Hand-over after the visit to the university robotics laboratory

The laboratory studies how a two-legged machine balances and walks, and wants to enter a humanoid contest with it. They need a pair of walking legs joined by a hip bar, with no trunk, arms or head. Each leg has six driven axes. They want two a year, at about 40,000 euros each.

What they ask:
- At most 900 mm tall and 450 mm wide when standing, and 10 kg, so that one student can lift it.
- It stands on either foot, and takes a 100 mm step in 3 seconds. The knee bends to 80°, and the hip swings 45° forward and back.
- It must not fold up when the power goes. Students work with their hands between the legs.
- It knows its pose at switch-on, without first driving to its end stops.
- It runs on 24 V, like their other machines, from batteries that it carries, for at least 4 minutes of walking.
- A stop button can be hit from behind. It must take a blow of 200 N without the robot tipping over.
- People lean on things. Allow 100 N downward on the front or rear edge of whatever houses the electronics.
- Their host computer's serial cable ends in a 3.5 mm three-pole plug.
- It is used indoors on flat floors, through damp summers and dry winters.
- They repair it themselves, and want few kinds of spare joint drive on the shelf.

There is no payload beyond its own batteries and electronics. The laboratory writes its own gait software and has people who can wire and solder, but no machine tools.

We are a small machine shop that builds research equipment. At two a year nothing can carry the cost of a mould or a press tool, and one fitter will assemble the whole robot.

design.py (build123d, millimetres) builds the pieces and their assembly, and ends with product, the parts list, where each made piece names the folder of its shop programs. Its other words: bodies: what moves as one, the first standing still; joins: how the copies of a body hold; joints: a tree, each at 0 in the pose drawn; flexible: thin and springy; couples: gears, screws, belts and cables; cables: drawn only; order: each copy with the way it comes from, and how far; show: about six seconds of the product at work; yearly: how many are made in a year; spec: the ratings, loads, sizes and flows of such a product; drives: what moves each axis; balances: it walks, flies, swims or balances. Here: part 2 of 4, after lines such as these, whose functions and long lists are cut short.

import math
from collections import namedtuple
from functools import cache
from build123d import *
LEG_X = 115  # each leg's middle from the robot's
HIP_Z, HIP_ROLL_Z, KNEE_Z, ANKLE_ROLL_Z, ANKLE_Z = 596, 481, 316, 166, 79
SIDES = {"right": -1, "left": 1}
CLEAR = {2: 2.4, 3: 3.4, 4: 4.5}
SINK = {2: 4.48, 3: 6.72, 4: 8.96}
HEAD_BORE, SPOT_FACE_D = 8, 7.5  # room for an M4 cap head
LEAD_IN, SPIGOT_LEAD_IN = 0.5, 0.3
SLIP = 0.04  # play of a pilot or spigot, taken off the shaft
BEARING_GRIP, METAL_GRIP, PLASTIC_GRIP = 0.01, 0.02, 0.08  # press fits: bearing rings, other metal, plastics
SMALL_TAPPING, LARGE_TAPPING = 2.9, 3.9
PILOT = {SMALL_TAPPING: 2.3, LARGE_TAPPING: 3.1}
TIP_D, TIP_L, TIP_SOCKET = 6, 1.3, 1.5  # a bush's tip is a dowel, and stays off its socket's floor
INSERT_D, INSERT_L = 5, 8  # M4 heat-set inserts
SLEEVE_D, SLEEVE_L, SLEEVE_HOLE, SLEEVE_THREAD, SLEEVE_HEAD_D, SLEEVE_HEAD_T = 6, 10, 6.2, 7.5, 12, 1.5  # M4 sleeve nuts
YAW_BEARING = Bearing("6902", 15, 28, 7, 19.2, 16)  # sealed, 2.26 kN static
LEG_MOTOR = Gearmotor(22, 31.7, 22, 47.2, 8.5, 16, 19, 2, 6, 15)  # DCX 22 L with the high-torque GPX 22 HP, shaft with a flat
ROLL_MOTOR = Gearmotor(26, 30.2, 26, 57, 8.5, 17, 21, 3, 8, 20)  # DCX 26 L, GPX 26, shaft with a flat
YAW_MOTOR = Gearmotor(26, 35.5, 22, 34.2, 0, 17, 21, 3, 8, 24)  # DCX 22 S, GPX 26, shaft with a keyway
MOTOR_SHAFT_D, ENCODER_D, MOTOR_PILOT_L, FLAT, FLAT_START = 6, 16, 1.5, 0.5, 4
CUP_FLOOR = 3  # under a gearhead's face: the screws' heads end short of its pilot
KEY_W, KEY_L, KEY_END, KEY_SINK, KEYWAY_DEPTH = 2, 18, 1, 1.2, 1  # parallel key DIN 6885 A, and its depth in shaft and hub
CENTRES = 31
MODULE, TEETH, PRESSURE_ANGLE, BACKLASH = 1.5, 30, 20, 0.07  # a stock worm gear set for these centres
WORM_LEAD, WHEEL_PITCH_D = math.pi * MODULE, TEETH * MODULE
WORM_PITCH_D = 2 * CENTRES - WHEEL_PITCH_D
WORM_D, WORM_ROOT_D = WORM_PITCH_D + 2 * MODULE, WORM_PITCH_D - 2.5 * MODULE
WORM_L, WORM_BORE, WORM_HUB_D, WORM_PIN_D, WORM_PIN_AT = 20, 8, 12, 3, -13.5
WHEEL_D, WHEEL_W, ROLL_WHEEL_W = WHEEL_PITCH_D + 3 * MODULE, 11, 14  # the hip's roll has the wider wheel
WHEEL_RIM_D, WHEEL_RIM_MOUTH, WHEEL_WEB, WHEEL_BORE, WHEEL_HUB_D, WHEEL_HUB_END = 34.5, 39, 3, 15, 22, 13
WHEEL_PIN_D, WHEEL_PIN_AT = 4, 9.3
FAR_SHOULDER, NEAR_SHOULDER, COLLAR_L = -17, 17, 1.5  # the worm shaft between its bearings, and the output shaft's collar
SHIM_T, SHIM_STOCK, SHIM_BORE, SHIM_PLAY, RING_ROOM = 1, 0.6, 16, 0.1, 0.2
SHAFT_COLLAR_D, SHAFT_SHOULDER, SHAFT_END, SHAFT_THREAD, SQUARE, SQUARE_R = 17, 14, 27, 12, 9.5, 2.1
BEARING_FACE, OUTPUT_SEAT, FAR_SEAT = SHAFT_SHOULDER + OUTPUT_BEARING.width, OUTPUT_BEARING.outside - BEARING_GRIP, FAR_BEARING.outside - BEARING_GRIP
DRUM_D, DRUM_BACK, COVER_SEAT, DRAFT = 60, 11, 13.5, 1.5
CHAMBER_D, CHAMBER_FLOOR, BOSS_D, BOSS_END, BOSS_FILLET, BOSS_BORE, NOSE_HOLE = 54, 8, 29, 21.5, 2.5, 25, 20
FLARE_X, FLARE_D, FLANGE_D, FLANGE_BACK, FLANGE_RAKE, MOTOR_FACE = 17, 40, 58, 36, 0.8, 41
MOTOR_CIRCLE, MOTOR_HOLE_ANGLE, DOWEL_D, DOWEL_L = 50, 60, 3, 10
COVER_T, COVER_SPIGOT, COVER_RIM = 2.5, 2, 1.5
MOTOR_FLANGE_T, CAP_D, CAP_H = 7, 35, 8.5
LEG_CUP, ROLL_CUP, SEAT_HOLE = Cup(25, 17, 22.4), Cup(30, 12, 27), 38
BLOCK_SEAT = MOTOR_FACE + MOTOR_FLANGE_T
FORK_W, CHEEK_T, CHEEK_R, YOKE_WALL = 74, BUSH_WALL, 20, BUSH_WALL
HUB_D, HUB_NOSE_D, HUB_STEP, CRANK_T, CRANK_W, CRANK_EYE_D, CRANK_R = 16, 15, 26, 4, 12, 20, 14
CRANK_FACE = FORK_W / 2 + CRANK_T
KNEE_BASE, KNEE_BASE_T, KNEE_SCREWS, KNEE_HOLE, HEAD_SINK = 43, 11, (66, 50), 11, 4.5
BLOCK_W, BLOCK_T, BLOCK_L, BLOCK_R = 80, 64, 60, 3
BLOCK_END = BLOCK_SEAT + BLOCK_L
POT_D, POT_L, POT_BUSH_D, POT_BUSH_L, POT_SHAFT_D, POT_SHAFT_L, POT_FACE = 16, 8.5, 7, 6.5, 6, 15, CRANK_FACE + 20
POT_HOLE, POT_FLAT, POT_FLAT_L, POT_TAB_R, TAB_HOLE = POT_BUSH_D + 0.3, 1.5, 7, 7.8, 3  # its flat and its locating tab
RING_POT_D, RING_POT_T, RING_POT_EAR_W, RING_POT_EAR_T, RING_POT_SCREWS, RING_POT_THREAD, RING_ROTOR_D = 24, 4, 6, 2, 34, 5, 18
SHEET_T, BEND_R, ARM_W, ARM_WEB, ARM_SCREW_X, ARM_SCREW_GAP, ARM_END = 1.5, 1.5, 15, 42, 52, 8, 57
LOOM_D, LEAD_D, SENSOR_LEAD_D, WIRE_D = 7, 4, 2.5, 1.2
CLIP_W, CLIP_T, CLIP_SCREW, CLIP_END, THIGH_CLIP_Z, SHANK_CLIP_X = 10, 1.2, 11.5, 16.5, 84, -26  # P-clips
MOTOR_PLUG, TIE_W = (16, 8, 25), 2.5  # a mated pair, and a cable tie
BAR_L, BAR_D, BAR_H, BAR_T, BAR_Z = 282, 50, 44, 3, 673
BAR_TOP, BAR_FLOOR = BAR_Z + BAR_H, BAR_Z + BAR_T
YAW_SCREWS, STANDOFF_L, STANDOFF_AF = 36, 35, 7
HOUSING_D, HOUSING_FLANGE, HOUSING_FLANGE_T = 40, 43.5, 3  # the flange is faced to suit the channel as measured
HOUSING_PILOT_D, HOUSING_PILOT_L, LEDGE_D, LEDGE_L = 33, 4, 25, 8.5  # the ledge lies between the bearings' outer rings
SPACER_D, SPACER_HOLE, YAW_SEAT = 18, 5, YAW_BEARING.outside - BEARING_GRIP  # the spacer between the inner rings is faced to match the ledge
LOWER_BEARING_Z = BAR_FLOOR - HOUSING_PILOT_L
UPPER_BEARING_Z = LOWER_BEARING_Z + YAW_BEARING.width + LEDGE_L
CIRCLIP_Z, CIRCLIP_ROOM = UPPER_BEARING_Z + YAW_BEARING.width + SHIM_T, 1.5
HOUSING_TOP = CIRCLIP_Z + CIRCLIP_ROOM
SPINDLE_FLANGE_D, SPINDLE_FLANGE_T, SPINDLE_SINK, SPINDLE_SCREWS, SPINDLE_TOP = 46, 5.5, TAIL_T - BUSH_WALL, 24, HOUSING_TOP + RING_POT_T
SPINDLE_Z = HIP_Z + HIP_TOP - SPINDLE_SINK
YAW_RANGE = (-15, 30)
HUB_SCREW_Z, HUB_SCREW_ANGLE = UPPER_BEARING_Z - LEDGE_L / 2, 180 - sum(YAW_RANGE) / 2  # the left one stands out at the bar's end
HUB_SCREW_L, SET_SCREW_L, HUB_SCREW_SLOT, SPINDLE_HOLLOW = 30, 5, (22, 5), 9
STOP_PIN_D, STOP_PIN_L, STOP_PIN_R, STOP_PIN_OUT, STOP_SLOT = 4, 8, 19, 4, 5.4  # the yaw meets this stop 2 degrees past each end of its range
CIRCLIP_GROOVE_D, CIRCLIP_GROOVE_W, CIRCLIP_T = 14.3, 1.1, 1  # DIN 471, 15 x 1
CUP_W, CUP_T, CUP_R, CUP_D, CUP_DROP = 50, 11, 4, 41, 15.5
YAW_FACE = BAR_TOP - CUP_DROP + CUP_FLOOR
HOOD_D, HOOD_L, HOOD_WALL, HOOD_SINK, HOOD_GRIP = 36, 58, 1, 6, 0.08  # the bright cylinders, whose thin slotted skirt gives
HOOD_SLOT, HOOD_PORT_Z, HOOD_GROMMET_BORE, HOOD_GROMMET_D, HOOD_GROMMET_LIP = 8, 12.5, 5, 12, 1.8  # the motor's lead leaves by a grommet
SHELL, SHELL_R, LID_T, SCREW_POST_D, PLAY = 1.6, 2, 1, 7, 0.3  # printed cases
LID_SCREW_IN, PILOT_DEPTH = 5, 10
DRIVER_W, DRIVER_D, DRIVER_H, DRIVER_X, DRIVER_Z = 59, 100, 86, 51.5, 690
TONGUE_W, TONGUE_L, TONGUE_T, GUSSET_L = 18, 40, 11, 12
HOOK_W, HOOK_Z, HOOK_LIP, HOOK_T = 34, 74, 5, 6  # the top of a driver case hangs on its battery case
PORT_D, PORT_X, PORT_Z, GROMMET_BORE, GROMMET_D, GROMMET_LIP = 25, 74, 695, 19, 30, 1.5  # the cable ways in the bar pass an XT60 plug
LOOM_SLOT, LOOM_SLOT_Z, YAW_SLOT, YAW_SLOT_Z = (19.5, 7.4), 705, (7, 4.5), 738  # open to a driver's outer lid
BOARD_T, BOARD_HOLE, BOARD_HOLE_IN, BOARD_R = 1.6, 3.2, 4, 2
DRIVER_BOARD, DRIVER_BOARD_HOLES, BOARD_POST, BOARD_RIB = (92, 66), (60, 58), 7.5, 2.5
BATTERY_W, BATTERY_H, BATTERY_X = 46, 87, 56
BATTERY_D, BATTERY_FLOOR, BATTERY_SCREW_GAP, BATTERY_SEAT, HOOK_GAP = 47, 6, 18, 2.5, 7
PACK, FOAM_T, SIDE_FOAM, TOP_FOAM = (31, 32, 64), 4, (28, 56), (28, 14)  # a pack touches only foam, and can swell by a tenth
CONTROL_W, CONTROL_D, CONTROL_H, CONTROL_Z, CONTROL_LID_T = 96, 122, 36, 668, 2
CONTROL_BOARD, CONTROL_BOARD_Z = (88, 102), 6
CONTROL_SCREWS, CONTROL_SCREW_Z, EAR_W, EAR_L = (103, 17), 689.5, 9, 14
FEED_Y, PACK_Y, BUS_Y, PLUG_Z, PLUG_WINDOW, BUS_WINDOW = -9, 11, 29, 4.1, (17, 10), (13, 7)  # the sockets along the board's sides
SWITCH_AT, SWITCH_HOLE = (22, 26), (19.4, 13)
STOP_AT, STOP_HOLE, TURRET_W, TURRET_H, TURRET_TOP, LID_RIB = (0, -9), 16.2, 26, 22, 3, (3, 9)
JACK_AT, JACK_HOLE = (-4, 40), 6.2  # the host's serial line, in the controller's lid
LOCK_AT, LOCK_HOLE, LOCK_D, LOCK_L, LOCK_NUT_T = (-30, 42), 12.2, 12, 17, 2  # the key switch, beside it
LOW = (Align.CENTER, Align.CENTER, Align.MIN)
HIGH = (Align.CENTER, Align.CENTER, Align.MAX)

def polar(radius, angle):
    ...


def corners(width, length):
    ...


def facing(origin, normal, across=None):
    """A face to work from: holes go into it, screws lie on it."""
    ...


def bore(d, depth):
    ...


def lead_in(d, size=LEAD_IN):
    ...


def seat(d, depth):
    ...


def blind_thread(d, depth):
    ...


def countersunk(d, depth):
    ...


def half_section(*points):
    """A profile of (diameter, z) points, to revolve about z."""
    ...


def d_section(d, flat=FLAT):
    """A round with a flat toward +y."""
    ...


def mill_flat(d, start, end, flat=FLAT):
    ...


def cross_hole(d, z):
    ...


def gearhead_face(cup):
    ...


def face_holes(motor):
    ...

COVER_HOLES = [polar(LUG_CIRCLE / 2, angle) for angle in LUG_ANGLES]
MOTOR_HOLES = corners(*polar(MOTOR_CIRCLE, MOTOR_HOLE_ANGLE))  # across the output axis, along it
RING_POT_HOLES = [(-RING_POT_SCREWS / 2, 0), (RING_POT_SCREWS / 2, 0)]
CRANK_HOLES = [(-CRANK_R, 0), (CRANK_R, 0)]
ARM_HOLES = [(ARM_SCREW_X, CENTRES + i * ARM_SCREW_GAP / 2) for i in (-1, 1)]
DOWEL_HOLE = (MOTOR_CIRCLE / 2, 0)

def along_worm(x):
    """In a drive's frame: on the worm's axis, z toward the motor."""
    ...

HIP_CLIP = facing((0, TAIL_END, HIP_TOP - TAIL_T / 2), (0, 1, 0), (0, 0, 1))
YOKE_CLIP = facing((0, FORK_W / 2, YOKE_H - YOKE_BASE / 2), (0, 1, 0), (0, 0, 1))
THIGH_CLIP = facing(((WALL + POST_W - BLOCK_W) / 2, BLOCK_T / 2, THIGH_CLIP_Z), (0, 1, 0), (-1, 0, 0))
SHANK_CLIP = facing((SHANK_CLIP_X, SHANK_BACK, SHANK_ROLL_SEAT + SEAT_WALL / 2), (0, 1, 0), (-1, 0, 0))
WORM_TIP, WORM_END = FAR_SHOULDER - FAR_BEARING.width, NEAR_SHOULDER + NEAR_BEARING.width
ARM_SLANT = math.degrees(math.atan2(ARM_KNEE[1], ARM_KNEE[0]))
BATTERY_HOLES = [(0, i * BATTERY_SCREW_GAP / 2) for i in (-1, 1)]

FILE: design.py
@cache
def make_hip_bar():
    """A channel, open to the front. Its underside is z = 0."""
    with BuildPart() as bar:
        with BuildSketch(Plane.YZ), Locations((0, BAR_H / 2)):
            Rectangle(BAR_D, BAR_H)
            with Locations((-BAR_T, 0)):
                Rectangle(BAR_D, BAR_H - 2 * BAR_T, mode=Mode.SUBTRACT)
        extrude(amount=BAR_L / 2, both=True)
        for side in SIDES.values():
            with Locations((side * LEG_X, 0, BAR_H)):
                seat(CUP_D, BAR_T)
                with GridLocations(YAW_SCREWS, YAW_SCREWS, 2, 2):
                    bore(CLEAR[4], BAR_T)
            with Locations((side * LEG_X, 0, BAR_T)):
                bore(HOUSING_PILOT_D, BAR_T)
            with BuildSketch():
                SlotArc(CenterArc((side * LEG_X, 0), STOP_PIN_R, 90 + side * (90 + YAW_RANGE[0]), side * (YAW_RANGE[1] - YAW_RANGE[0]), mode=Mode.PRIVATE), STOP_SLOT)
            extrude(amount=BAR_T, dir=(0, 0, 1), mode=Mode.SUBTRACT)
            with Locations(facing((side * PORT_X, BAR_D / 2, PORT_Z - BAR_Z), (0, 1, 0))):
                bore(PORT_D, BAR_T)
            with Locations(facing((side * LEG_X, 0, 0), (0, 0, -1))), GridLocations(YAW_SCREWS, YAW_SCREWS, 2, 2):
                countersunk(4, BAR_T)
            with Locations((side * BATTERY_X, 0, BAR_H)), Locations(*BATTERY_HOLES):
                bore(CLEAR[4], BAR_T)
        with Locations(facing((0, BAR_D / 2, CONTROL_SCREW_Z - BAR_Z), (0, 1, 0))), GridLocations(*CONTROL_SCREWS, 2, 2):
            bore(CLEAR[4], BAR_T)
    return bar.part


HOUSING_H = HOUSING_TOP - BAR_FLOOR


@cache
def make_yaw_housing():
    """Stands on the bar's floor, z = 0, with its slot outward at -x. Its ledge rests on the lower bearing in stance, and a lifted leg hangs on it by the upper one."""
    with BuildPart() as housing:
        with BuildSketch():
            RectangleRounded(HOUSING_FLANGE, HOUSING_FLANGE, BLOCK_R)
            with GridLocations(YAW_SCREWS, YAW_SCREWS, 2, 2):
                Circle(CLEAR[4] / 2, mode=Mode.SUBTRACT)
        extrude(amount=HOUSING_FLANGE_T)
        Cylinder(HOUSING_D / 2, HOUSING_H, align=LOW)
        Cylinder((HOUSING_PILOT_D - SLIP) / 2, HOUSING_PILOT_L, align=HIGH)
        with Locations(facing((0, 0, -HOUSING_PILOT_L), (0, 0, -1))):
            seat(YAW_SEAT, YAW_BEARING.width)
        with Locations((0, 0, HOUSING_H)):
            seat(YAW_SEAT, HOUSING_TOP - UPPER_BEARING_Z)
            bore(LEDGE_D, HOUSING_H)
            with Locations(*RING_POT_HOLES):
                blind_thread(3, RING_POT_THREAD)
        with BuildSketch(Plane.YZ), Locations((0, HUB_SCREW_Z - BAR_FLOOR)):
            SlotOverall(*HUB_SCREW_SLOT)
        extrude(amount=-HOUSING_D, mode=Mode.SUBTRACT)
    return housing.part


SPINDLE_SHOULDER, SPINDLE_L, SPINDLE_HUB = LOWER_BEARING_Z - SPINDLE_Z, SPINDLE_TOP - SPINDLE_Z, YAW_FACE - YAW_MOTOR.shaft_l - SPINDLE_Z
SPINDLE_PROFILE = [(SPINDLE_FLANGE_D - SLIP, 0), (SPINDLE_FLANGE_D - SLIP, SPINDLE_FLANGE_T), (SPACER_D, SPINDLE_FLANGE_T), (SPACER_D, SPINDLE_SHOULDER),
                   (YAW_BEARING.bore, SPINDLE_SHOULDER), (YAW_BEARING.bore, SPINDLE_L - LEAD_IN), (YAW_BEARING.bore - 2 * LEAD_IN, SPINDLE_L)]
HUB_SCREW_PLACE = Rot(0, 0, HUB_SCREW_ANGLE) * facing((0, 0, HUB_SCREW_Z - SPINDLE_Z), (1, 0, 0))  # on the spindle's axis


def keyed_bore():
    """Its keyway lies toward -y."""
    with BuildSketch() as section:
        Circle(MOTOR_SHAFT_D / 2)
        Rectangle(KEY_W, MOTOR_SHAFT_D / 2 + KEYWAY_DEPTH, align=(Align.CENTER, Align.MAX))
    return section.sketch


@cache
def make_yaw_spindle():
    """The motor's key drives it, with 140 MPa at the peak, and a screw from the side locks the shaft in its bore. A flat at the top clocks the potentiometer."""
    with BuildPart() as spindle:
        revolve(half_section((0, SPINDLE_HUB), (SPINDLE_HOLLOW, SPINDLE_HUB), (SPINDLE_HOLLOW, 0), *SPINDLE_PROFILE, (0, SPINDLE_L)), Axis.Z)
        with BuildSketch(Plane.XY.offset(CIRCLIP_Z - SPINDLE_Z)):
            Circle(SPACER_D / 2)
            Circle(CIRCLIP_GROOVE_D / 2, mode=Mode.SUBTRACT)
        extrude(amount=CIRCLIP_GROOVE_W, mode=Mode.SUBTRACT)
        extrude(keyed_bore(), amount=SPINDLE_L, dir=(0, 0, 1), mode=Mode.SUBTRACT)
        with Locations((0, 0, SPINDLE_L)):
            lead_in(MOTOR_SHAFT_D)
        with Locations(HUB_SCREW_PLACE * Pos(0, 0, YAW_BEARING.bore / 2)):
            bore(4, YAW_BEARING.bore / 2)
        mill_flat(YAW_BEARING.bore, SPINDLE_L - RING_POT_T, SPINDLE_L)
        with Locations((0, 0, SPINDLE_FLANGE_T)):
            with GridLocations(SPINDLE_SCREWS, SPINDLE_SCREWS, 2, 2):
                countersunk(4, SPINDLE_FLANGE_T)
            with Locations((STOP_PIN_R, 0)):
                bore(STOP_PIN_D, SPINDLE_FLANGE_T)
        with Locations(Rot(180, 0, 0)), GridLocations(SPINDLE_SCREWS, SPINDLE_SCREWS, 2, 2):
            bore(TIP_D, TIP_SOCKET)
    return spindle.part


SPACER_BORE = YAW_BEARING.bore + 2 * SHIM_PLAY
YAW_SHIM = (YAW_BEARING.bore + SHIM_PLAY, SPACER_D, SHIM_T)


@cache
def make_yaw_spacer():
    """The spindle's screw passes its hole, toward +x."""
    with BuildPart() as spacer:
        add(make_ring(SPACER_BORE, SPACER_D, LEDGE_L))
        with Locations(facing((SPACER_D / 2, 0, LEDGE_L / 2), (1, 0, 0))):
            bore(SPACER_HOLE, SPACER_D / 2)
    return spacer.part


@cache
def make_yaw_shim():
    """Lies under the circlip"""
    with BuildPart() as shim:
        add(make_ring(*YAW_SHIM))
    return shim.part


@cache
def make_motor_cup():
    """Its flange lies on the bar, z = 0, and its cup sinks the yaw motor into it."""
    with BuildPart() as cup:
        Cylinder((CUP_D - SLIP) / 2, CUP_DROP, align=HIGH)
        with BuildSketch():
            RectangleRounded(CUP_W, CUP_W, CUP_R)
        extrude(amount=CUP_T)
        with Locations((0, 0, CUP_T)):
            seat(HOOD_D, HOOD_SINK)
            bore(HOOD_D - HOOD_WALL, CUP_T + CUP_DROP - CUP_FLOOR)
            with GridLocations(YAW_SCREWS, YAW_SCREWS, 2, 2):
                bore(CLEAR[4], CUP_T)
                bore(HEAD_BORE, HEAD_SINK)
        with Locations(facing((0, 0, -CUP_DROP), (0, 0, -1))):
            bore(YAW_MOTOR.pilot, CUP_FLOOR)
            with Locations(*face_holes(YAW_MOTOR)):
                countersunk(YAW_MOTOR.screw, CUP_FLOOR)
    return cup.part


HOOD_PROFILE = [(HOOD_D - 2 * HOOD_WALL, HOOD_L), (HOOD_D + HOOD_GRIP, HOOD_L - HOOD_WALL), (HOOD_D + HOOD_GRIP, 0)]


@cache
def make_motor_hood():
    """Pressed into the cup over the yaw motor, whose lead comes out toward +x. The slot is open below, so the lead is laid in with its plug on."""
    with BuildPart() as hood:
        revolve(half_section((0, HOOD_L), *HOOD_PROFILE, (0, 0)), Axis.Z)
        with Locations(Rot(180, 0, 0)):
            bore(HOOD_D - 2 * HOOD_WALL, HOOD_L - HOOD_WALL)
        with BuildSketch(Plane.YZ):
            SlotCenterToCenter(2 * HOOD_PORT_Z, HOOD_SLOT, rotation=90)
        extrude(amount=HOOD_D, mode=Mode.SUBTRACT)
    return hood.part


def screw_posts(height):
    """Posts that end on the current places, with a pilot hole for a tapping screw."""
    Cylinder(SCREW_POST_D / 2, height, align=HIGH)
    bore(PILOT[SMALL_TAPPING], min(PILOT_DEPTH, height + SHELL))


DRIVER_LID = (DRIVER_D - SHELL - 2 * PLAY, DRIVER_H - SHELL - 2 * PLAY)
DRIVER_LID_HOLES = corners(DRIVER_D - 2 * LID_SCREW_IN, DRIVER_H - 2 * LID_SCREW_IN)
DRIVER_LID_SEATS = {side: facing((side * (DRIVER_W / 2 - LID_T), -DRIVER_D / 2, DRIVER_H / 2), (side, 0, 0)) for side in (-1, 1)}
DRIVER_BOARD_SEATS = {side: facing((-side * (DRIVER_W / 2 - LID_T - BOARD_POST), -DRIVER_D / 2, DRIVER_H / 2), (side, 0, 0)) for side in (-1, 1)}  # facing outward
VENTS, VENT_W, VENT_L, VENT_PITCH = 7, 3, 36, 10


def hook(wall, z, way, width):
    """A ledge on a wall at y = wall, with a lip. Way 1 reaches back with the lip up, way -1 forward with the lip down."""
    reach, neck = HOOK_GAP - PLAY, (HOOK_GAP + PLAY) / 2
    with BuildSketch(Plane.YZ) as section:
        Polygon(*[(wall + way * u, z + way * v) for u, v in ((0, -HOOK_T), (reach, -HOOK_T), (reach, HOOK_LIP), (neck, HOOK_LIP), (neck, 0), (0, 0))], align=None)
    extrude(section.sketch, amount=width / 2, both=True)


@cache
def make_driver_case():
    """The right one; origin under the middle of its back. A tongue reaches into the bar. Both sides have a lid, and the board's plugs face the outer one, at -x."""
    tongue_top, inside = BAR_TOP - BAR_T - DRIVER_Z, DRIVER_W - 2 * LID_T
    with BuildPart() as case:
        with BuildSketch(Plane.YZ), Locations((-DRIVER_D / 2, DRIVER_H / 2)):
            RectangleRounded(DRIVER_D, DRIVER_H, SHELL_R)
            Rectangle(DRIVER_D - 2 * SHELL, DRIVER_H - 2 * SHELL, mode=Mode.SUBTRACT)
        extrude(amount=DRIVER_W / 2, both=True)
        with Locations(*DRIVER_LID_SEATS.values()):
            Box(DRIVER_D - SHELL, DRIVER_H - SHELL, LID_T, align=LOW, mode=Mode.SUBTRACT)
            with Locations(*DRIVER_LID_HOLES):
                screw_posts(inside / 2)
        with Locations(DRIVER_LID_SEATS[1]), GridLocations(DRIVER_BOARD_HOLES[0], 0, 2, 1):
            Box(SCREW_POST_D, DRIVER_H - SHELL, BOARD_RIB, align=HIGH)
        with Locations(DRIVER_BOARD_SEATS[-1]), GridLocations(*DRIVER_BOARD_HOLES, 2, 2):
            screw_posts(BOARD_POST)
        with BuildSketch(Plane.YZ):
            Polygon((0, SHELL_R), (GUSSET_L, tongue_top - TONGUE_T), (TONGUE_L, tongue_top - TONGUE_T), (TONGUE_L, tongue_top), (0, tongue_top), align=None)
        extrude(amount=TONGUE_W / 2, both=True)
        hook(0, HOOK_Z, 1, HOOK_W)
        with Locations((0, BAR_D / 2, tongue_top)), GridLocations(2 * (BATTERY_X - DRIVER_X), BATTERY_SCREW_GAP, 2, 2):
            bore(PILOT[LARGE_TAPPING], TONGUE_T)
        for (length, width), z in ((LOOM_SLOT, LOOM_SLOT_Z), (YAW_SLOT, YAW_SLOT_Z)):  # cables are laid in with their plugs on
            with BuildSketch(Plane.XZ), Locations((-DRIVER_W / 2, z - DRIVER_Z)):
                SlotOverall(2 * length, width)
            extrude(amount=SHELL, mode=Mode.SUBTRACT)
        with Locations((0, -DRIVER_D / 2, SHELL)), GridLocations(0, VENT_PITCH, 1, VENTS):  # air comes in below
            Box(VENT_L, VENT_W, SHELL, align=HIGH, mode=Mode.SUBTRACT)
        with Locations((0, 0, HOOK_Z - 2 * VENT_PITCH)), Locations((0, 0, 0), (0, 0, VENT_PITCH)):  # and leaves at the back
            Box(VENT_L, 2 * SHELL, VENT_W, mode=Mode.SUBTRACT)
    return case.part


@cache
def make_left_driver_case():
    with BuildPart() as case:
        add(mirror(make_driver_case(), Plane.YZ, mode=Mode.PRIVATE))
    return case.part


def lid(size, radius, holes):
    with BuildSketch() as outline:
        RectangleRounded(*size, radius)
        with Locations(*holes):
            Circle(BOARD_HOLE / 2, mode=Mode.SUBTRACT)
    return outline.sketch


@cache
def make_driver_lid():
    with BuildPart() as plate:
        extrude(lid(DRIVER_LID, 1, DRIVER_LID_HOLES), amount=LID_T)
    return plate.part


BATTERY_FRONT = HOOK_GAP - BAR_D / 2
BATTERY_Y, BATTERY_ROOM = BATTERY_FRONT + BATTERY_D / 2, (BATTERY_W - 2 * SHELL, BATTERY_D - 2 * SHELL, BATTERY_H - LID_T - BATTERY_FLOOR)
BATTERY_LID_HOLES = corners(*[size - SCREW_POST_D - 0.4 for size in (BATTERY_W, BATTERY_D)])
SIDE_FOAM_T, LEAD_ROOM, LEAD_NOTCH = (BATTERY_ROOM[0] - PACK[0]) / 2, BATTERY_ROOM[2] - FOAM_T - PACK[2], 8


@cache
def make_battery_case():
    """Origin on the bar's middle line. The lid's posts stand in the corners, and end above the pack."""
    height = BATTERY_H - LID_T
    with BuildPart() as case:
        with BuildSketch(), Locations((0, BATTERY_Y)):
            RectangleRounded(BATTERY_W, BATTERY_D, SHELL_R)
        extrude(amount=height)
        with Locations((0, BATTERY_Y, height)):
            Box(*BATTERY_ROOM, align=HIGH, mode=Mode.SUBTRACT)
            with Locations(*BATTERY_LID_HOLES):
                screw_posts(LEAD_ROOM)
            with Locations((0, BATTERY_D / 2)):
                Box(LEAD_NOTCH, 2 * SHELL, LEAD_ROOM, align=HIGH, mode=Mode.SUBTRACT)
        hook(BATTERY_FRONT, DRIVER_Z + HOOK_Z + HOOK_LIP + PLAY - BAR_TOP, -1, BATTERY_W - 2 * SHELL_R)
        with Locations((0, 0, BATTERY_FLOOR)), Locations(*BATTERY_HOLES):
            bore(CLEAR[4], BATTERY_FLOOR)
            bore(HEAD_BORE + 0.5, BATTERY_FLOOR - BATTERY_SEAT)
    return case.part


@cache
def make_battery_lid():
    with BuildPart() as plate:
        extrude(lid((BATTERY_W, BATTERY_D), SHELL_R, BATTERY_LID_HOLES), amount=LID_T)
    return plate.part


CONTROL_LID_HOLES = corners(CONTROL_W - 2 * LID_SCREW_IN, CONTROL_D - 2 * LID_SCREW_IN)
CONTROL_BOARD_HOLES = corners(*[size - 2 * BOARD_HOLE_IN for size in CONTROL_BOARD])
SWITCH_PLACE = facing((SWITCH_AT[0], CONTROL_D, SWITCH_AT[1]), (0, 1, 0))


@cache
def make_controller_case():
    """Origin under the middle of its front, which lies on the back of the bar. Packs, feeds and buses plug in through its sides"""
    with BuildPart() as case:
        with BuildSketch(), Locations((0, CONTROL_D / 2)):
            RectangleRounded(CONTROL_W, CONTROL_D, SHELL_R)
        extrude(amount=CONTROL_H)
        with Locations((0, CONTROL_D / 2, CONTROL_H)):
            Box(CONTROL_W - 2 * SHELL, CONTROL_D - 2 * SHELL, CONTROL_H - SHELL, align=HIGH, mode=Mode.SUBTRACT)
            with Locations(*CONTROL_LID_HOLES):
                screw_posts(CONTROL_H - SHELL)
        with Locations((0, CONTROL_D / 2, CONTROL_BOARD_Z)), Locations(*CONTROL_BOARD_HOLES):
            screw_posts(CONTROL_BOARD_Z - SHELL)
        with Locations(facing((0, 0, CONTROL_SCREW_Z - CONTROL_Z), (0, -1, 0))):
            with GridLocations(CONTROL_SCREWS[0], 0, 2, 1):
                Box(EAR_W, CONTROL_SCREWS[1] + EAR_W, EAR_L, align=HIGH)
            with GridLocations(*CONTROL_SCREWS, 2, 2):
                bore(PILOT[LARGE_TAPPING], EAR_L - SHELL)
        for y, size in ((FEED_Y, PLUG_WINDOW), (PACK_Y, PLUG_WINDOW), (BUS_Y, BUS_WINDOW)):
            with Locations((0, CONTROL_D / 2 + y, CONTROL_BOARD_Z + BOARD_T + PLUG_Z - PLUG_WINDOW[1] / 2)):
                Box(CONTROL_W, *size, align=LOW, mode=Mode.SUBTRACT)
        with Locations(SWITCH_PLACE):
            Box(*SWITCH_HOLE, SHELL, align=HIGH, mode=Mode.SUBTRACT)
    return case.part


@cache
def make_controller_lid():
    """The stop button stands on a turret in the robot's middle, ahead of the heels' rear edge, so a blow on it can't tip the robot; two ribs carry it to the walls"""
    with BuildPart() as plate:
        extrude(lid((CONTROL_W, CONTROL_D), SHELL_R, CONTROL_LID_HOLES), amount=CONTROL_LID_T)
        with Locations((0, STOP_AT[1])), GridLocations(0, TURRET_W - 2 * SHELL + LID_RIB[0], 1, 2):
            Box(CONTROL_W - 2 * SHELL - 2 * PLAY, *LID_RIB, align=HIGH)
        with Locations(STOP_AT):
            Box(TURRET_W, TURRET_W, TURRET_H, align=LOW)
            Box(TURRET_W - 2 * SHELL, TURRET_W - 2 * SHELL, TURRET_H - TURRET_TOP, align=LOW, mode=Mode.SUBTRACT)
        with Locations((*STOP_AT, TURRET_H)):
            bore(STOP_HOLE, TURRET_TOP)
        with Locations((*JACK_AT, CONTROL_LID_T)):
            bore(JACK_HOLE, CONTROL_LID_T)
        with Locations((*LOCK_AT, CONTROL_LID_T)):
            bore(LOCK_HOLE, CONTROL_LID_T)
    return plate.part


@cache
def make_driver_board():
    with BuildPart() as board:
        extrude(lid(DRIVER_BOARD, BOARD_R, corners(*DRIVER_BOARD_HOLES)), amount=BOARD_T)
    return board.part


@cache
def make_controller_board():
    with BuildPart() as board:
        extrude(lid(CONTROL_BOARD, BOARD_R, CONTROL_BOARD_HOLES), amount=BOARD_T)
    return board.part


# ======== Bought parts
CAP_HEAD, KEY = {3: 5.5, 4: 7}, {2: 1.3, 3: 2, 4: 2.5}


def hex_socket(across_flats, top, depth):
    with BuildSketch(Plane.XY.offset(top)) as socket:
        RegularPolygon(across_flats / 2, 6, major_radius=False)
    extrude(socket.sketch, amount=-depth, mode=Mode.SUBTRACT)


def shank(d, length):
    return [(0, -length), (0.77 * d, -length), (d, 0.12 * d - length)]


@cache
def make_cap_screw(d, length):
    with BuildPart() as screw:
        revolve(half_section(*shank(d, length), (d, 0), (CAP_HEAD[d], 0), (CAP_HEAD[d], 0.9 * d), (0.9 * CAP_HEAD[d], d), (0, d)), Axis.Z)
        hex_socket(KEY[d] + 0.5, d, 0.55 * d)
    return screw.part


@cache
def make_button_screw(d, length):
    with BuildPart() as screw:
        revolve(half_section(*shank(d, length), (d, 0), (1.9 * d, 0), (1.9 * d, 0.1 * d), (1.5 * d, 0.37 * d), (0.9 * d, 0.55 * d), (0, 0.55 * d)), Axis.Z)
        hex_socket(KEY[d], 0.55 * d, 0.35 * d)
    return screw.part


@cache
def make_countersunk_screw(d, length):
    with BuildPart() as screw:
        revolve(half_section(*shank(d, length), (d, (d - SINK[d]) / 2), (SINK[d], 0), (0, 0)), Axis.Z)
        hex_socket(KEY[d], 0, 0.4 * d)
    return screw.part


@cache
def make_set_screw(d, length):
    with BuildPart() as screw:
        revolve(half_section(*shank(d, length), (d, 0), (0, 0)), Axis.Z)
        hex_socket(d / 2, 0, d / 2)
    return screw.part


@cache
def make_tapping_screw(d, length):
    with BuildPart() as screw:
        revolve(half_section((0, -length), (0.2 * d, -length), (d, 0.8 * d - length), (d, 0), (1.9 * d, 0), (1.9 * d, 0.48 * d), (1.25 * d, 0.83 * d), (0, 0.83 * d)), Axis.Z)
        with Locations((0, 0, 0.83 * d)):
            for turn in (0, 90):
                Box(d, 0.2 * d, 0.45 * d, rotation=(0, 0, turn), align=HIGH, mode=Mode.SUBTRACT)
    return screw.part


@cache
def make_dowel(d, length):
    with BuildPart() as pin:
        Cylinder(d / 2, length, align=LOW)
        chamfer(pin.edges().filter_by(GeomType.CIRCLE), 0.1 * d)
    return pin.part


@cache
def make_spring_pin(d, length):
    """Drawn as driven in, down from z = 0, with its slot toward -y."""
    wall, slot = 0.2 * d, 0.12 * d
    with BuildPart() as pin:
        Cylinder(d / 2, length, align=HIGH)
        chamfer(pin.edges().filter_by(GeomType.CIRCLE), wall, wall / 2)
        bore(d - 2 * wall, length)
        with Locations((0, -d / 2)):
            Box(slot, d, length, align=HIGH, mode=Mode.SUBTRACT)
    return pin.part


@cache
def make_insert():
    with BuildPart() as insert:
        Cylinder(INSERT_D / 2, INSERT_L, align=HIGH)
        bore(4, INSERT_L)
    return insert.part


@cache
def make_sleeve_nut():
    """Its head lies on z = 0, and its sleeve points down."""
    with BuildPart() as nut:
        Cylinder(SLEEVE_HEAD_D / 2, SLEEVE_HEAD_T, align=LOW)
        fillet(nut.edges().group_by(Axis.Z)[-1], 0.6 * SLEEVE_HEAD_T)
        Cylinder(SLEEVE_D / 2, SLEEVE_L, align=HIGH)
        chamfer(nut.edges().group_by(Axis.Z)[0], SPIGOT_LEAD_IN)
        with Locations((0, 0, SLEEVE_THREAD - SLEEVE_L)):
            bore(4, SLEEVE_THREAD)
        hex_socket(3, SLEEVE_HEAD_T, 3)
    return nut.part


@cache
def make_hexagon(across_flats, height, d):
    """A nut or standoff."""
    with BuildPart() as nut:
        with BuildSketch():
            RegularPolygon(across_flats / 2, 6, major_radius=False)
            Circle(d / 2, mode=Mode.SUBTRACT)
        extrude(amount=height)
    return nut.part


@cache
def make_ring(inside, outside, width):
    """A washer or spacer, or one ring of a bearing."""
    with BuildPart() as ring:
        with BuildSketch():
            Circle(outside / 2)
            Circle(inside / 2, mode=Mode.SUBTRACT)
        extrude(amount=width)
    return ring.part


def make_inner_ring(bearing):
    return make_ring(bearing.bore, bearing.shoulder, bearing.width)


def make_outer_ring(bearing):
    return make_ring(bearing.shoulder + 0.4, bearing.outside, bearing.width)


@cache
def make_circlip():
    inner = CIRCLIP_GROOVE_D / 2
    with BuildPart() as ring:
        with BuildSketch():
            with Locations((0, 0.4)):
                Circle(inner + 1.8)
            with Locations((0, -inner)):
                Rectangle(10, 7.2)
            Circle(inner + 3.6, mode=Mode.INTERSECT)
            Circle(inner, mode=Mode.SUBTRACT)
            with Locations((0, -inner)):
                Rectangle(3.3, 10, mode=Mode.SUBTRACT)
            with Locations((-3.35, -8.4), (3.35, -8.4)):
                Circle(0.85, mode=Mode.SUBTRACT)
        extrude(amount=CIRCLIP_T)
    return ring.part

@cache
def make_worm():
    """One start, right-handed, with a lead angle of 5 degrees. At z = 0 its groove faces +x."""
    flank, root, depth = math.tan(math.radians(PRESSURE_ANGLE)), WORM_ROOT_D / 2, 2.5 * MODULE
    foot = WORM_LEAD / 4 - 1.25 * MODULE * flank
    with BuildPart() as groove:
        with BuildLine() as turn:
            Helix(WORM_LEAD, WORM_LEAD, WORM_PITCH_D / 2)
        with BuildSketch(Plane.XZ):
            Polygon((root, -foot), (root + depth, -foot - depth * flank), (root + depth, foot + depth * flank), (root, foot), align=None)
        sweep(path=turn.line, is_frenet=True)
    with BuildPart() as worm:
        end, chamfered = WORM_L / 2, WORM_D - 2 * MODULE
        revolve(Rot(0, 0, 100) * half_section((WORM_BORE, FAR_SHOULDER), (WORM_HUB_D, FAR_SHOULDER), (WORM_HUB_D, -end), (chamfered, -end), (WORM_D, MODULE - end),
                                              (WORM_D, end - MODULE), (chamfered, end), (WORM_BORE, end)), Axis.Z)
        for k in range(-3, 3):
            with Locations((0, 0, k * WORM_LEAD)):
                add(groove.part, mode=Mode.SUBTRACT)
        cross_hole(WORM_PIN_D, WORM_PIN_AT)
    return worm.part


def tooth_gap(width):
    """The room that the worm's thread sweeps in the wheel, as a hob cuts it. It faces +y."""
    hob_r, slope = WORM_PITCH_D / 2 + 1.25 * MODULE, math.tan(math.radians(PRESSURE_ANGLE))

    def flank(r, z, way):
        swept = []
        for turn in (k / 10 for k in range(-300, 301)):
            up, along = polar(r, turn)
            out = math.hypot(CENTRES - up, z)
            half = WORM_LEAD / 4 + BACKLASH / 2 + (WORM_PITCH_D / 2 - out) * slope
            rolled = along - WORM_LEAD * math.atan2(z, CENTRES - up) / math.tau - way * half
            swept += [way * (turn - math.degrees(2 * rolled / WHEEL_PITCH_D))] if out < hob_r + 0.05 else []
        return polar(r, 90 + way * max(swept))

    with BuildPart() as gap:
        for z in (share * width for share in (-0.51, -0.27, 0, 0.27, 0.51)):
            root, tip = CENTRES - math.sqrt(hob_r**2 - z**2), WHEEL_D / 2 + 0.15
            left, right = ([flank(r, z, way) for r in (root + (tip - root) * (k / 5) ** 1.7 for k in range(6))] for way in (1, -1))
            with BuildSketch(Plane.XY.offset(z)):
                with BuildLine():
                    Spline(*left)
                    Spline(*right)
                    Line(left[0], right[0])
                    Line(left[-1], right[-1])
                make_face()
        loft()
    return gap.part


@cache
def make_worm_wheel(width):
    """Its rim is throated, so each tooth wraps the worm and meets it along a line. A gap faces +y."""
    gap = tooth_gap(width)
    with BuildPart() as wheel:
        with BuildSketch(Plane.XZ):
            Polygon(*[(d / 2, z) for d, z in ((WHEEL_BORE, -WHEEL_WEB / 2), (WHEEL_RIM_D, -WHEEL_WEB / 2), (WHEEL_RIM_MOUTH, -width / 2), (WHEEL_D, -width / 2),
                                              (WHEEL_D, width / 2), (WHEEL_RIM_MOUTH, width / 2), (WHEEL_RIM_D, WHEEL_WEB / 2), (WHEEL_HUB_D, WHEEL_WEB / 2),
                                              (WHEEL_HUB_D, WHEEL_HUB_END), (WHEEL_BORE, WHEEL_HUB_END))], align=None)
            with Locations((CENTRES, 0)):
                Circle(WORM_PITCH_D / 2 - MODULE, mode=Mode.SUBTRACT)
        revolve(axis=Axis.Z)
        with PolarLocations(0, TEETH):
            add(gap, mode=Mode.SUBTRACT)
        cross_hole(WHEEL_PIN_D, WHEEL_PIN_AT)
    return wheel.part


def face_thread(motor):
    return motor.screw_l - CUP_FLOOR + 1


@cache
def make_gearmotor(motor):
    """Gearhead, motor and encoder. Its face is z = 0, and its shaft points down."""
    with BuildPart() as body:
        Cylinder(motor.head_d / 2, motor.head_l, align=LOW)
        Cylinder(motor.can_d / 2, motor.head_l + motor.can_l, align=LOW)
        Cylinder(ENCODER_D / 2, motor.head_l + motor.can_l + motor.encoder_l, align=LOW)
        Cylinder((motor.pilot - SLIP) / 2, MOTOR_PILOT_L, align=HIGH)
        Cylinder(MOTOR_SHAFT_D / 2 + 0.05, 2 * FLAT_START, mode=Mode.SUBTRACT)
        with Locations(*[facing((x, y, 0), (0, 0, -1)) for x, y in face_holes(motor)]):
            bore(motor.screw, face_thread(motor))
    return body.part


KEY_PLACE = facing((0, KEY_SINK - MOTOR_SHAFT_D / 2, KEY_END + KEY_L / 2 - YAW_MOTOR.shaft_l), (0, -1, 0), (0, 0, 1))  # on the floor of the shaft's keyway


@cache
def make_key():
    with BuildPart() as key:
        with BuildSketch():
            SlotOverall(KEY_L, KEY_W)
        extrude(amount=KEY_W)
    return key.part


@cache
def make_gearmotor_shaft(motor):
    """The armature and the planets that turn with it are left out"""
    with BuildPart() as shaft:
        with Locations((0, 0, -motor.shaft_l)):
            Cylinder((MOTOR_SHAFT_D - SLIP) / 2, motor.shaft_l + FLAT_START - 0.1, align=LOW)
        if motor == YAW_MOTOR:
            with BuildSketch(Plane(KEY_PLACE)):
                SlotOverall(KEY_L, KEY_W - METAL_GRIP)
            extrude(amount=KEY_W, mode=Mode.SUBTRACT)
        else:
            mill_flat(MOTOR_SHAFT_D - SLIP, -motor.shaft_l, -FLAT_START)
    return shaft.part


@cache
def make_pot_body():
    """It seats on z = 0, with its tab toward +x; bush and shaft point down."""
    with BuildPart() as body:
        Cylinder(POT_D / 2, POT_L, align=LOW)
        fillet(body.edges().group_by(Axis.Z)[-1], 1)
        Cylinder(POT_BUSH_D / 2, POT_BUSH_L, align=HIGH)
        with Locations((POT_TAB_R, 0)):
            Box(0.9, 2.4, 2 * SHEET_T)
        with Locations((0, 0, 2)):
            bore(POT_SHAFT_D + 0.1, POT_BUSH_L + 2)
    return body.part


@cache
def make_pot_shaft():
    """In the middle of its 300 degrees the flat lies square to the tab."""
    with BuildPart() as shaft:
        with Locations((0, 0, -POT_SHAFT_L)):
            Cylinder(POT_SHAFT_D / 2, POT_SHAFT_L + 1.9, align=LOW)
        mill_flat(POT_SHAFT_D, -POT_SHAFT_L, POT_FLAT_L - POT_SHAFT_L, POT_FLAT)
    return shaft.part


@cache
def make_ring_pot():
    with BuildPart() as body:
        with BuildSketch():
            SlotCenterToCenter(RING_POT_SCREWS, RING_POT_EAR_W)
            with Locations(*RING_POT_HOLES):
                Circle(CLEAR[3] / 2, mode=Mode.SUBTRACT)
        extrude(amount=RING_POT_EAR_T)
        Cylinder(RING_POT_D / 2, RING_POT_T, align=LOW)
        with Locations((0, 0, RING_POT_T)):
            bore(RING_ROTOR_D + 0.2, RING_POT_T)
    return body.part


@cache
def make_ring_rotor():
    with BuildPart() as rotor:
        Cylinder(RING_ROTOR_D / 2, RING_POT_T - 1, align=LOW)
        extrude(d_section(HUB_NOSE_D - PLASTIC_GRIP), amount=RING_POT_T, mode=Mode.SUBTRACT)
    return rotor.part


CLIP_RISE, CLIP_LEGS = LOOM_D / 2 + CLIP_T, 2 * CLIP_T


@cache
def make_p_clip():
    """Drawn shut, with its screw at the origin; the loom runs along y."""
    with BuildPart() as clip:
        with BuildSketch(Plane.XZ), Locations((-CLIP_SCREW, 0)):
            Rectangle(CLIP_END, CLIP_LEGS, align=(Align.MIN, Align.MIN))
            with Locations((0, CLIP_RISE)):
                Circle(CLIP_RISE)
                Circle(LOOM_D / 2, mode=Mode.SUBTRACT)
        extrude(amount=CLIP_W / 2, both=True)
        fillet(clip.edges().filter_by(Axis.Z).group_by(Axis.X)[-1], 0.4 * CLIP_W)
        with Locations((0, 0, CLIP_LEGS)):
            bore(CLEAR[4], CLIP_LEGS)
    return clip.part


@cache
def make_motor_plug():
    """Plug and socket as mated, with their latch. The eight wires of each are drawn as one lead"""
    width, height, length = MOTOR_PLUG
    with BuildPart() as plug:
        Box(width, height, length)
        with Locations((0, height / 2)):
            Box(width / 4, 4, length / 2)
        Cylinder(LEAD_D / 2, length, mode=Mode.SUBTRACT)
    return plug.part


@cache
def make_battery_pack():
    with BuildPart() as pack:
        Box(*PACK, align=LOW)
        fillet(pack.edges().filter_by(Axis.Z), 2)
    return pack.part


@cache
def make_grommet():
    """Its lip lies on z = 0. The barbs on its far side are drawn as a tight seat"""
    with BuildPart() as grommet:
        revolve(half_section((GROMMET_BORE, -BAR_T), (PORT_D + PLASTIC_GRIP, -BAR_T), (PORT_D + PLASTIC_GRIP, 0), (GROMMET_D, 0), (GROMMET_D, GROMMET_LIP),
                             (GROMMET_BORE, GROMMET_LIP)), Axis.Z)
    return grommet.part


@cache
def make_hood_grommet():
    """Drawn as it bends to the hood's wall, in the hood's frame."""
    inside, outside = HOOD_D - 2 * HOOD_WALL, HOOD_D + HOOD_GRIP
    port = Plane.YZ.shift_origin((0, 0, HOOD_PORT_Z))
    with BuildPart() as grommet:
        add(make_ring(inside - 2 * HOOD_GROMMET_LIP, outside + 2 * HOOD_GROMMET_LIP, HOOD_L))
        with BuildSketch(port):
            Circle(HOOD_GROMMET_D / 2)
            Circle(HOOD_GROMMET_BORE / 2, mode=Mode.SUBTRACT)
        extrude(amount=HOOD_D, mode=Mode.INTERSECT)
        add(make_motor_hood(), mode=Mode.SUBTRACT)
    return grommet.part


@cache
def make_foam_pad(width, length, thickness):
    """Drawn as squeezed."""
    with BuildPart() as pad:
        Box(width, length, thickness, align=LOW)
    return pad.part


@cache
def make_stop_body():
    with BuildPart() as body:
        Cylinder(10, 5, align=LOW)
        Cylinder(8, 9.5, align=HIGH)
        with Locations((0, 0, 5)):
            bore(13.4, 5)
    return body.part


@cache
def make_stop_head():
    with BuildPart() as head:
        with Locations((0, 0, 13)):
            Cylinder(15, 14, align=LOW)
            fillet(head.edges().group_by(Axis.Z)[-1], 7)
            Cylinder(6.55, 8.8, align=HIGH)
    return head.part


@cache
def make_stop_contacts():
    with BuildPart() as contacts:
        with Locations((0, 0, -9.5)):
            Box(20, 20, 6, align=HIGH)
            Box(17.3, 17.8, 18.5, align=HIGH)
        with Locations((0, 0, -28)), GridLocations(8.8, 13.3, 2, 2):
            Box(2.8, 0.5, 6, align=HIGH)
    return contacts.part


@cache
def make_main_switch():
    with BuildPart() as switch:
        Box(21, 15, 2, align=LOW)
        Box(18.9, 12.7, 12.5, align=HIGH)
        with BuildSketch(Plane.XZ):  # snap wedges
            Polygon((9.4, -0.8), (10.15, -2.9), (9.4, -8), align=None)
            mirror(about=Plane.YZ)
        extrude(amount=2.9, both=True)
        with BuildSketch(Plane.XZ):
            Polygon((-8.3, 2), (8.3, 2), (8.3, 5), (0, 2.3), (-8.3, 2.3), align=None)
        extrude(amount=5.5, both=True)
        with Locations((0, 0, -12.5), (7, 0, -12.5)):
            Box(0.8, 4.8, 7.5, align=HIGH)
    return switch.part


@cache
def make_host_jack():
    """Its body seats under the panel at z = 0."""
    with BuildPart() as jack:
        with Locations((0, -0.75)):
            Box(9, 10.5, 10, align=HIGH)
        Cylinder(3, 4.5, align=LOW)
        with Locations((0, 0, 4.5)):
            bore(3.6, 14)
        with Locations((-2.8, 3.6, -10), (2.8, 3.6, -10), (0, -5.4, -10)):
            Box(1.2, 0.3, 3.5, align=HIGH)
    return jack.part


@cache
def make_key_switch():
    """Its flange lies on the panel, z = 0. Drawn with its key out."""
    with BuildPart() as lock:
        Cylinder(7.5, 2, align=LOW)
        Cylinder(LOCK_D / 2, LOCK_L, align=HIGH)
        with Locations((0, 0, 2)):
            Box(1.5, 6, 8, align=HIGH, mode=Mode.SUBTRACT)
        with Locations((-3, 0, -LOCK_L), (3, 0, -LOCK_L)):
            Box(0.5, 2.8, 4, align=HIGH)
    return lock.part


@cache
def make_cable_tie():
    with BuildPart() as tie:
        Cylinder(LOOM_D / 2 + 1, TIE_W)
        with Locations((0, LOOM_D / 2 + 2)):
            Box(4.5, 3.5, TIE_W)
        Cylinder(LOOM_D / 2, TIE_W, mode=Mode.SUBTRACT)
    return tie.part


# ======== Where every copy sits, what it moves with, and how it goes in
PLACES, BODIES, JOINS, JOINTS, COUPLES, DRIVES = {}, {"pelvis": []}, [], [], [], []


def put(piece, body, *places):
    """Notes copies of a piece on a body, and gives their names."""
    first = len(PLACES.setdefault(piece, []))
    PLACES[piece] += places
    names = [f"{piece}-{first + k + 1}" for k in range(len(places))]
    BODIES.setdefault(body, []).extend(names)
    return names


def pattern(place, points):
    return [place * Pos(*point) for point in points]


def point(place, *at):
    return [round(v, 3) for v in (place * Pos(*at)).position]


def way(place, *along):
    return [round(v, 6) for v in (place * Pos(*along)).position - place.position]


def step(copies, place=None, travel=30, along=(0, 0, 1), **more):
    """One step of the assembly: the copies come in along the place's z."""
    return {"put": copies, "from": way(place, *along), "travel": travel, **more} if place else {"put": copies}


def group(name, steps, place=None, travel=30, along=(0, 0, 1), **more):
    return [{"group": name, "steps": steps}, step(["@" + name], place, travel, along, **more)]


def screws(piece, body, place, points, travel=30):
    return step(put(piece, body, *pattern(place, points)), place, travel)


def bearing(kind, place, housing_body, shaft_body, pressed_in=None, pressed_on=None):
    """A ring that isn't pressed slides home and is held between faces."""
    rings = put(f"{kind} bearing outer ring", housing_body, place) + put(f"{kind} bearing inner ring", shaft_body, place)
    JOINS.extend([ring, mate, "press"] for ring, mate in zip(rings, (pressed_in, pressed_on)) if mate)
    return rings


def pressed(piece, body, host, places, travel=12, along=(0, 0, 1)):
    copies = put(piece, body, *places)
    JOINS.extend([copy, host, "press"] for copy in copies)
    return step(copies, places[0], travel, along)


def across_hub(d, z):
    """For a spring pin, with its slot in the line of the load."""
    return facing((d / 2, 0, z), (1, 0, 0), (0, 0, 1))


def bushes(body, host, face, points, piece="Nut bush"):
    return pressed(piece, body, host, pattern(face, points), along=(0, 0, -1))


UP, DOWN = Location(), Rot(180, 0, 0)
# At the joint: N m rated, N m at the driver's current limit, degrees a second. The worm is taken as 45% efficient, as at a start with a friction of 0.1;
# at rest it holds without power down to a friction of 0.083. On one foot the hip's roll carries 15 to 16 N m, and its yaw 1.4
# The roll wheel's tooth roots bear 81 MPa on one foot and 145 at the peak, the other wheels' 151 at theirs; the bronze yields at 280
Drive = namedtuple("Drive", "motor cup stator rotor plate wheel screw rated peak speed")
LEG_DRIVE = Drive(LEG_MOTOR, LEG_CUP, "Motor stator", "Motor rotor", "Motor plate", "Worm wheel", "Small face screw", 6.4, 22, 80)
ROLL_DRIVE = Drive(ROLL_MOTOR, ROLL_CUP, "Roll motor stator", "Roll motor rotor", "Roll motor plate", "Roll worm wheel", "Face screw", 18, 27, 50)
YAW_DRIVE = Drive(YAW_MOTOR, None, "Yaw motor", "Yaw motor shaft", "Motor cup", None, "Face screw", 2.4, 6, 240)


def gearmotor(joint, drive, face, shaft_at, case_body, shaft_body):
    """The steps that screw a motor to the floor of its plate or cup."""
    motor = put(drive.stator, case_body, face) + put(drive.rotor, shaft_body, shaft_at)
    DRIVES.append({"joint": joint, "by": motor, "rated": drive.rated, "peak": drive.peak, "speed": drive.speed, "brake": False})
    return motor[1], [step(motor, face, 40), screws(drive.screw, case_body, face * Pos(0, 0, -CUP_FLOOR) * DOWN, face_holes(drive.motor), 10)]


class WormDrive:
    """One of the ten joints. Its case is on the motor's link and its hubs are on the fork's."""

    def __init__(self, name, frame, case_body, fork_body, case_moves, axis, limits, crank, drive=LEG_DRIVE):
        self.name, self.frame, self.case_body, self.fork_body, self.crank = name, frame, case_body, fork_body, crank
        self.output, worm_at, worm_body = frame * Rot(0, 0, crank), frame * along_worm(0) * Rot(0, 0, TEETH * crank), name + " worm"
        cover_at, plate_at = frame * Pos(0, 0, COVER_SEAT), frame * along_worm(MOTOR_FACE)
        [case], [cover], [plate] = put("Gear case", case_body, frame), put("Gear cover", case_body, cover_at), put(drive.plate, case_body, plate_at)
        [self.shaft], [wheel] = put("Output shaft", fork_body, self.output), put(drive.wheel, fork_body, self.output)
        [worm_shaft], [worm] = put("Worm shaft", worm_body, worm_at), put("Worm", worm_body, worm_at)
        far = bearing("Worm", worm_at * Pos(0, 0, WORM_TIP), case_body, worm_body, pressed_in=case)
        near_by = bearing("Near worm", worm_at * Pos(0, 0, NEAR_SHOULDER), case_body, worm_body, pressed_on=worm_shaft)
        back = bearing("Output", frame * Pos(0, 0, -BEARING_FACE), case_body, fork_body, pressed_in=case)
        front = bearing("Output", frame * Pos(0, 0, SHAFT_SHOULDER), case_body, fork_body, pressed_in=cover)
        wheel_pin = pressed("Wheel pin", fork_body, wheel, [self.output * across_hub(WHEEL_HUB_D, WHEEL_PIN_AT)], 30)
        worm_pin = pressed("Worm pin", worm_body, worm, [worm_at * across_hub(WORM_HUB_D, WORM_PIN_AT)], 20)
        JOINS.extend([[*wheel_pin["put"], self.shaft, "press"], [*worm_pin["put"], worm_shaft, "press"]])
        JOINS.append([wheel, self.shaft, "glue"])  # retaining compound fills the wheel's play
        face = gearhead_face(drive.cup)
        _, motor = gearmotor(name, drive, frame * along_worm(face), worm_at * Pos(0, 0, face), case_body, worm_body)
        spacer = [step(put("Roll spacer", case_body, frame * along_worm(WORM_END + SHIM_T)), worm_at, 20)] if drive is ROLL_DRIVE else []
        dowel = pressed("Dowel", case_body, plate, [plate_at * Pos(*DOWEL_HOLE, MOTOR_FLANGE_T - 1 - DOWEL_L)], along=(0, 0, -1))
        self.steps = [
            step([case]), step(back, frame, 40), step(far, worm_at, 70),
            *group(name + " wheel", [step([self.shaft]), step([wheel], frame), wheel_pin], frame, 45),
            *group(worm_body, [step([worm_shaft]), step([worm], worm_at * DOWN, 35), worm_pin, step(near_by, worm_at, 10)], worm_at, 70,
                   lead=round(WORM_LEAD, 4), at=point(worm_at, 0, 0, 0)),
            *group(name + " cover", [step([cover]), step(front, frame * DOWN, 10)], frame, 20),
            screws("Cover screw", case_body, cover_at * Pos(0, 0, COVER_T), COVER_HOLES),
            step(put("Worm shim", case_body, frame * along_worm(WORM_END)), worm_at, 20), *spacer,
            *group(name + " motor", [step([plate]), dowel, *motor], worm_at)]
        on, moves = (fork_body, case_body) if case_moves else (case_body, fork_body)
        sense = round(Vector(axis).dot(Vector(way(frame, 0, 0, 1)))) * (-1 if case_moves else 1)
        JOINTS.append({"name": name, "type": "hinge", "on": on, "moves": moves, "at": point(frame, 0, 0, 0), "axis": axis, "range": limits})
        JOINTS.append({"name": worm_body, "type": "hinge", "on": case_body, "moves": worm_body, "at": point(worm_at, 0, 0, 0), "axis": way(worm_at, 0, 0, 1)})
        COUPLES.append({"follows": worm_body, "drive": name, "ratio": sense * TEETH, "between": [worm, wheel]})
        self.ring_rotor = None

    def seat_bushes(self, block):
        return bushes(self.case_body, block, self.frame * along_worm(BLOCK_SEAT) * DOWN, MOTOR_HOLES)

    def cheek_bushes(self, fork, piece="Nut bush"):
        return [bushes(self.fork_body, fork, side * Pos(0, 0, FORK_W / 2), CRANK_HOLES, piece) for side in (self.output, self.output * DOWN)]

    def into_block(self):
        flange = self.frame * along_worm(FLANGE_BACK) * DOWN
        return [*group(self.name + " drive", self.steps, flange, 90), screws("Motor screw", self.case_body, flange, MOTOR_HOLES, 22)]

    def cap(self, block, piece="Motor cap", wall=BLOCK_END):
        return pressed(piece, self.case_body, block, [self.frame * along_worm(wall)], 20)

    def ring_pot(self):
        self.ring_rotor, steps = ring_pot(self.frame * Pos(0, 0, BOSS_END), self.crank, self.case_body, self.fork_body)
        return steps

    def hubs(self, pieces=("Crank hub", "Crank hub"), middle="Shaft screw", outer="Crank screw"):
        """The hub on the cover's side, then the other."""
        steps = []
        for piece, side in zip(pieces, (self.output, self.output * DOWN)):
            face = side * Pos(0, 0, CRANK_FACE)
            steps += [pressed(piece, self.fork_body, self.shaft, [side], 30), screws(middle, self.fork_body, face, [(0, 0)]),
                      screws(outer, self.fork_body, face, CRANK_HOLES, 15)]
        [self.hub] = steps[0]["put"]
        if self.ring_rotor:
            JOINS.append([self.ring_rotor, self.hub, "press"])
        return steps

    def end_pot(self, mount, tab, screw_places):
        """A potentiometer on the shaft's end, held from the motor's block."""
        frame, seat_at = self.frame, Pos(0, 0, POT_FACE)
        coupling = pressed("Sensor coupling", self.fork_body, self.hub, [self.output * Pos(0, 0, CRANK_FACE)], 10)
        pot = put("Potentiometer", self.case_body, frame * Rot(0, 0, tab) * seat_at) + put("Potentiometer shaft", self.fork_body, self.output * seat_at)
        nut = put("Potentiometer nut", self.case_body, frame * seat_at * Pos(0, 0, -SHEET_T - 2))
        JOINS.append([*coupling["put"], pot[1], "press"])
        steps = [step(put(mount, self.case_body, frame)), step(pot, frame, 20), step(nut, frame * DOWN, 15)]
        return [coupling, *group(self.name + " sensor", steps, frame, 10),
                step(put("Sensor screw", self.case_body, *[frame * place for place in screw_places]), frame * screw_places[0], 10)]

    def pitch_pot(self):
        return self.end_pot("Sensor arm", ARM_SLANT, [Pos(x, y, BLOCK_W / 2 + SHEET_T) for x, y in ARM_HOLES])


def ring_pot(place, flat, case_body, shaft_body):
    pot = put("Ring potentiometer", case_body, place) + put("Ring potentiometer rotor", shaft_body, place * Rot(0, 0, flat) * Pos(0, 0, 0.5))
    return pot[1], [step(pot, place, 35), screws("Ring screw", case_body, place * Pos(0, 0, RING_POT_EAR_T), RING_POT_HOLES, 10)]


# Where each link holds the loom, with x from the leg's middle
CLIPS = {"hip": Pos(0, 0, HIP_Z) * HIP_CLIP, "hip link": Pos(0, 0, HIP_ROLL_Z) * YOKE_CLIP,
         "thigh": Pos(0, 0, KNEE_Z) * THIGH_CLIP, "shank": Pos(0, 0, KNEE_Z) * SHANK_CLIP}
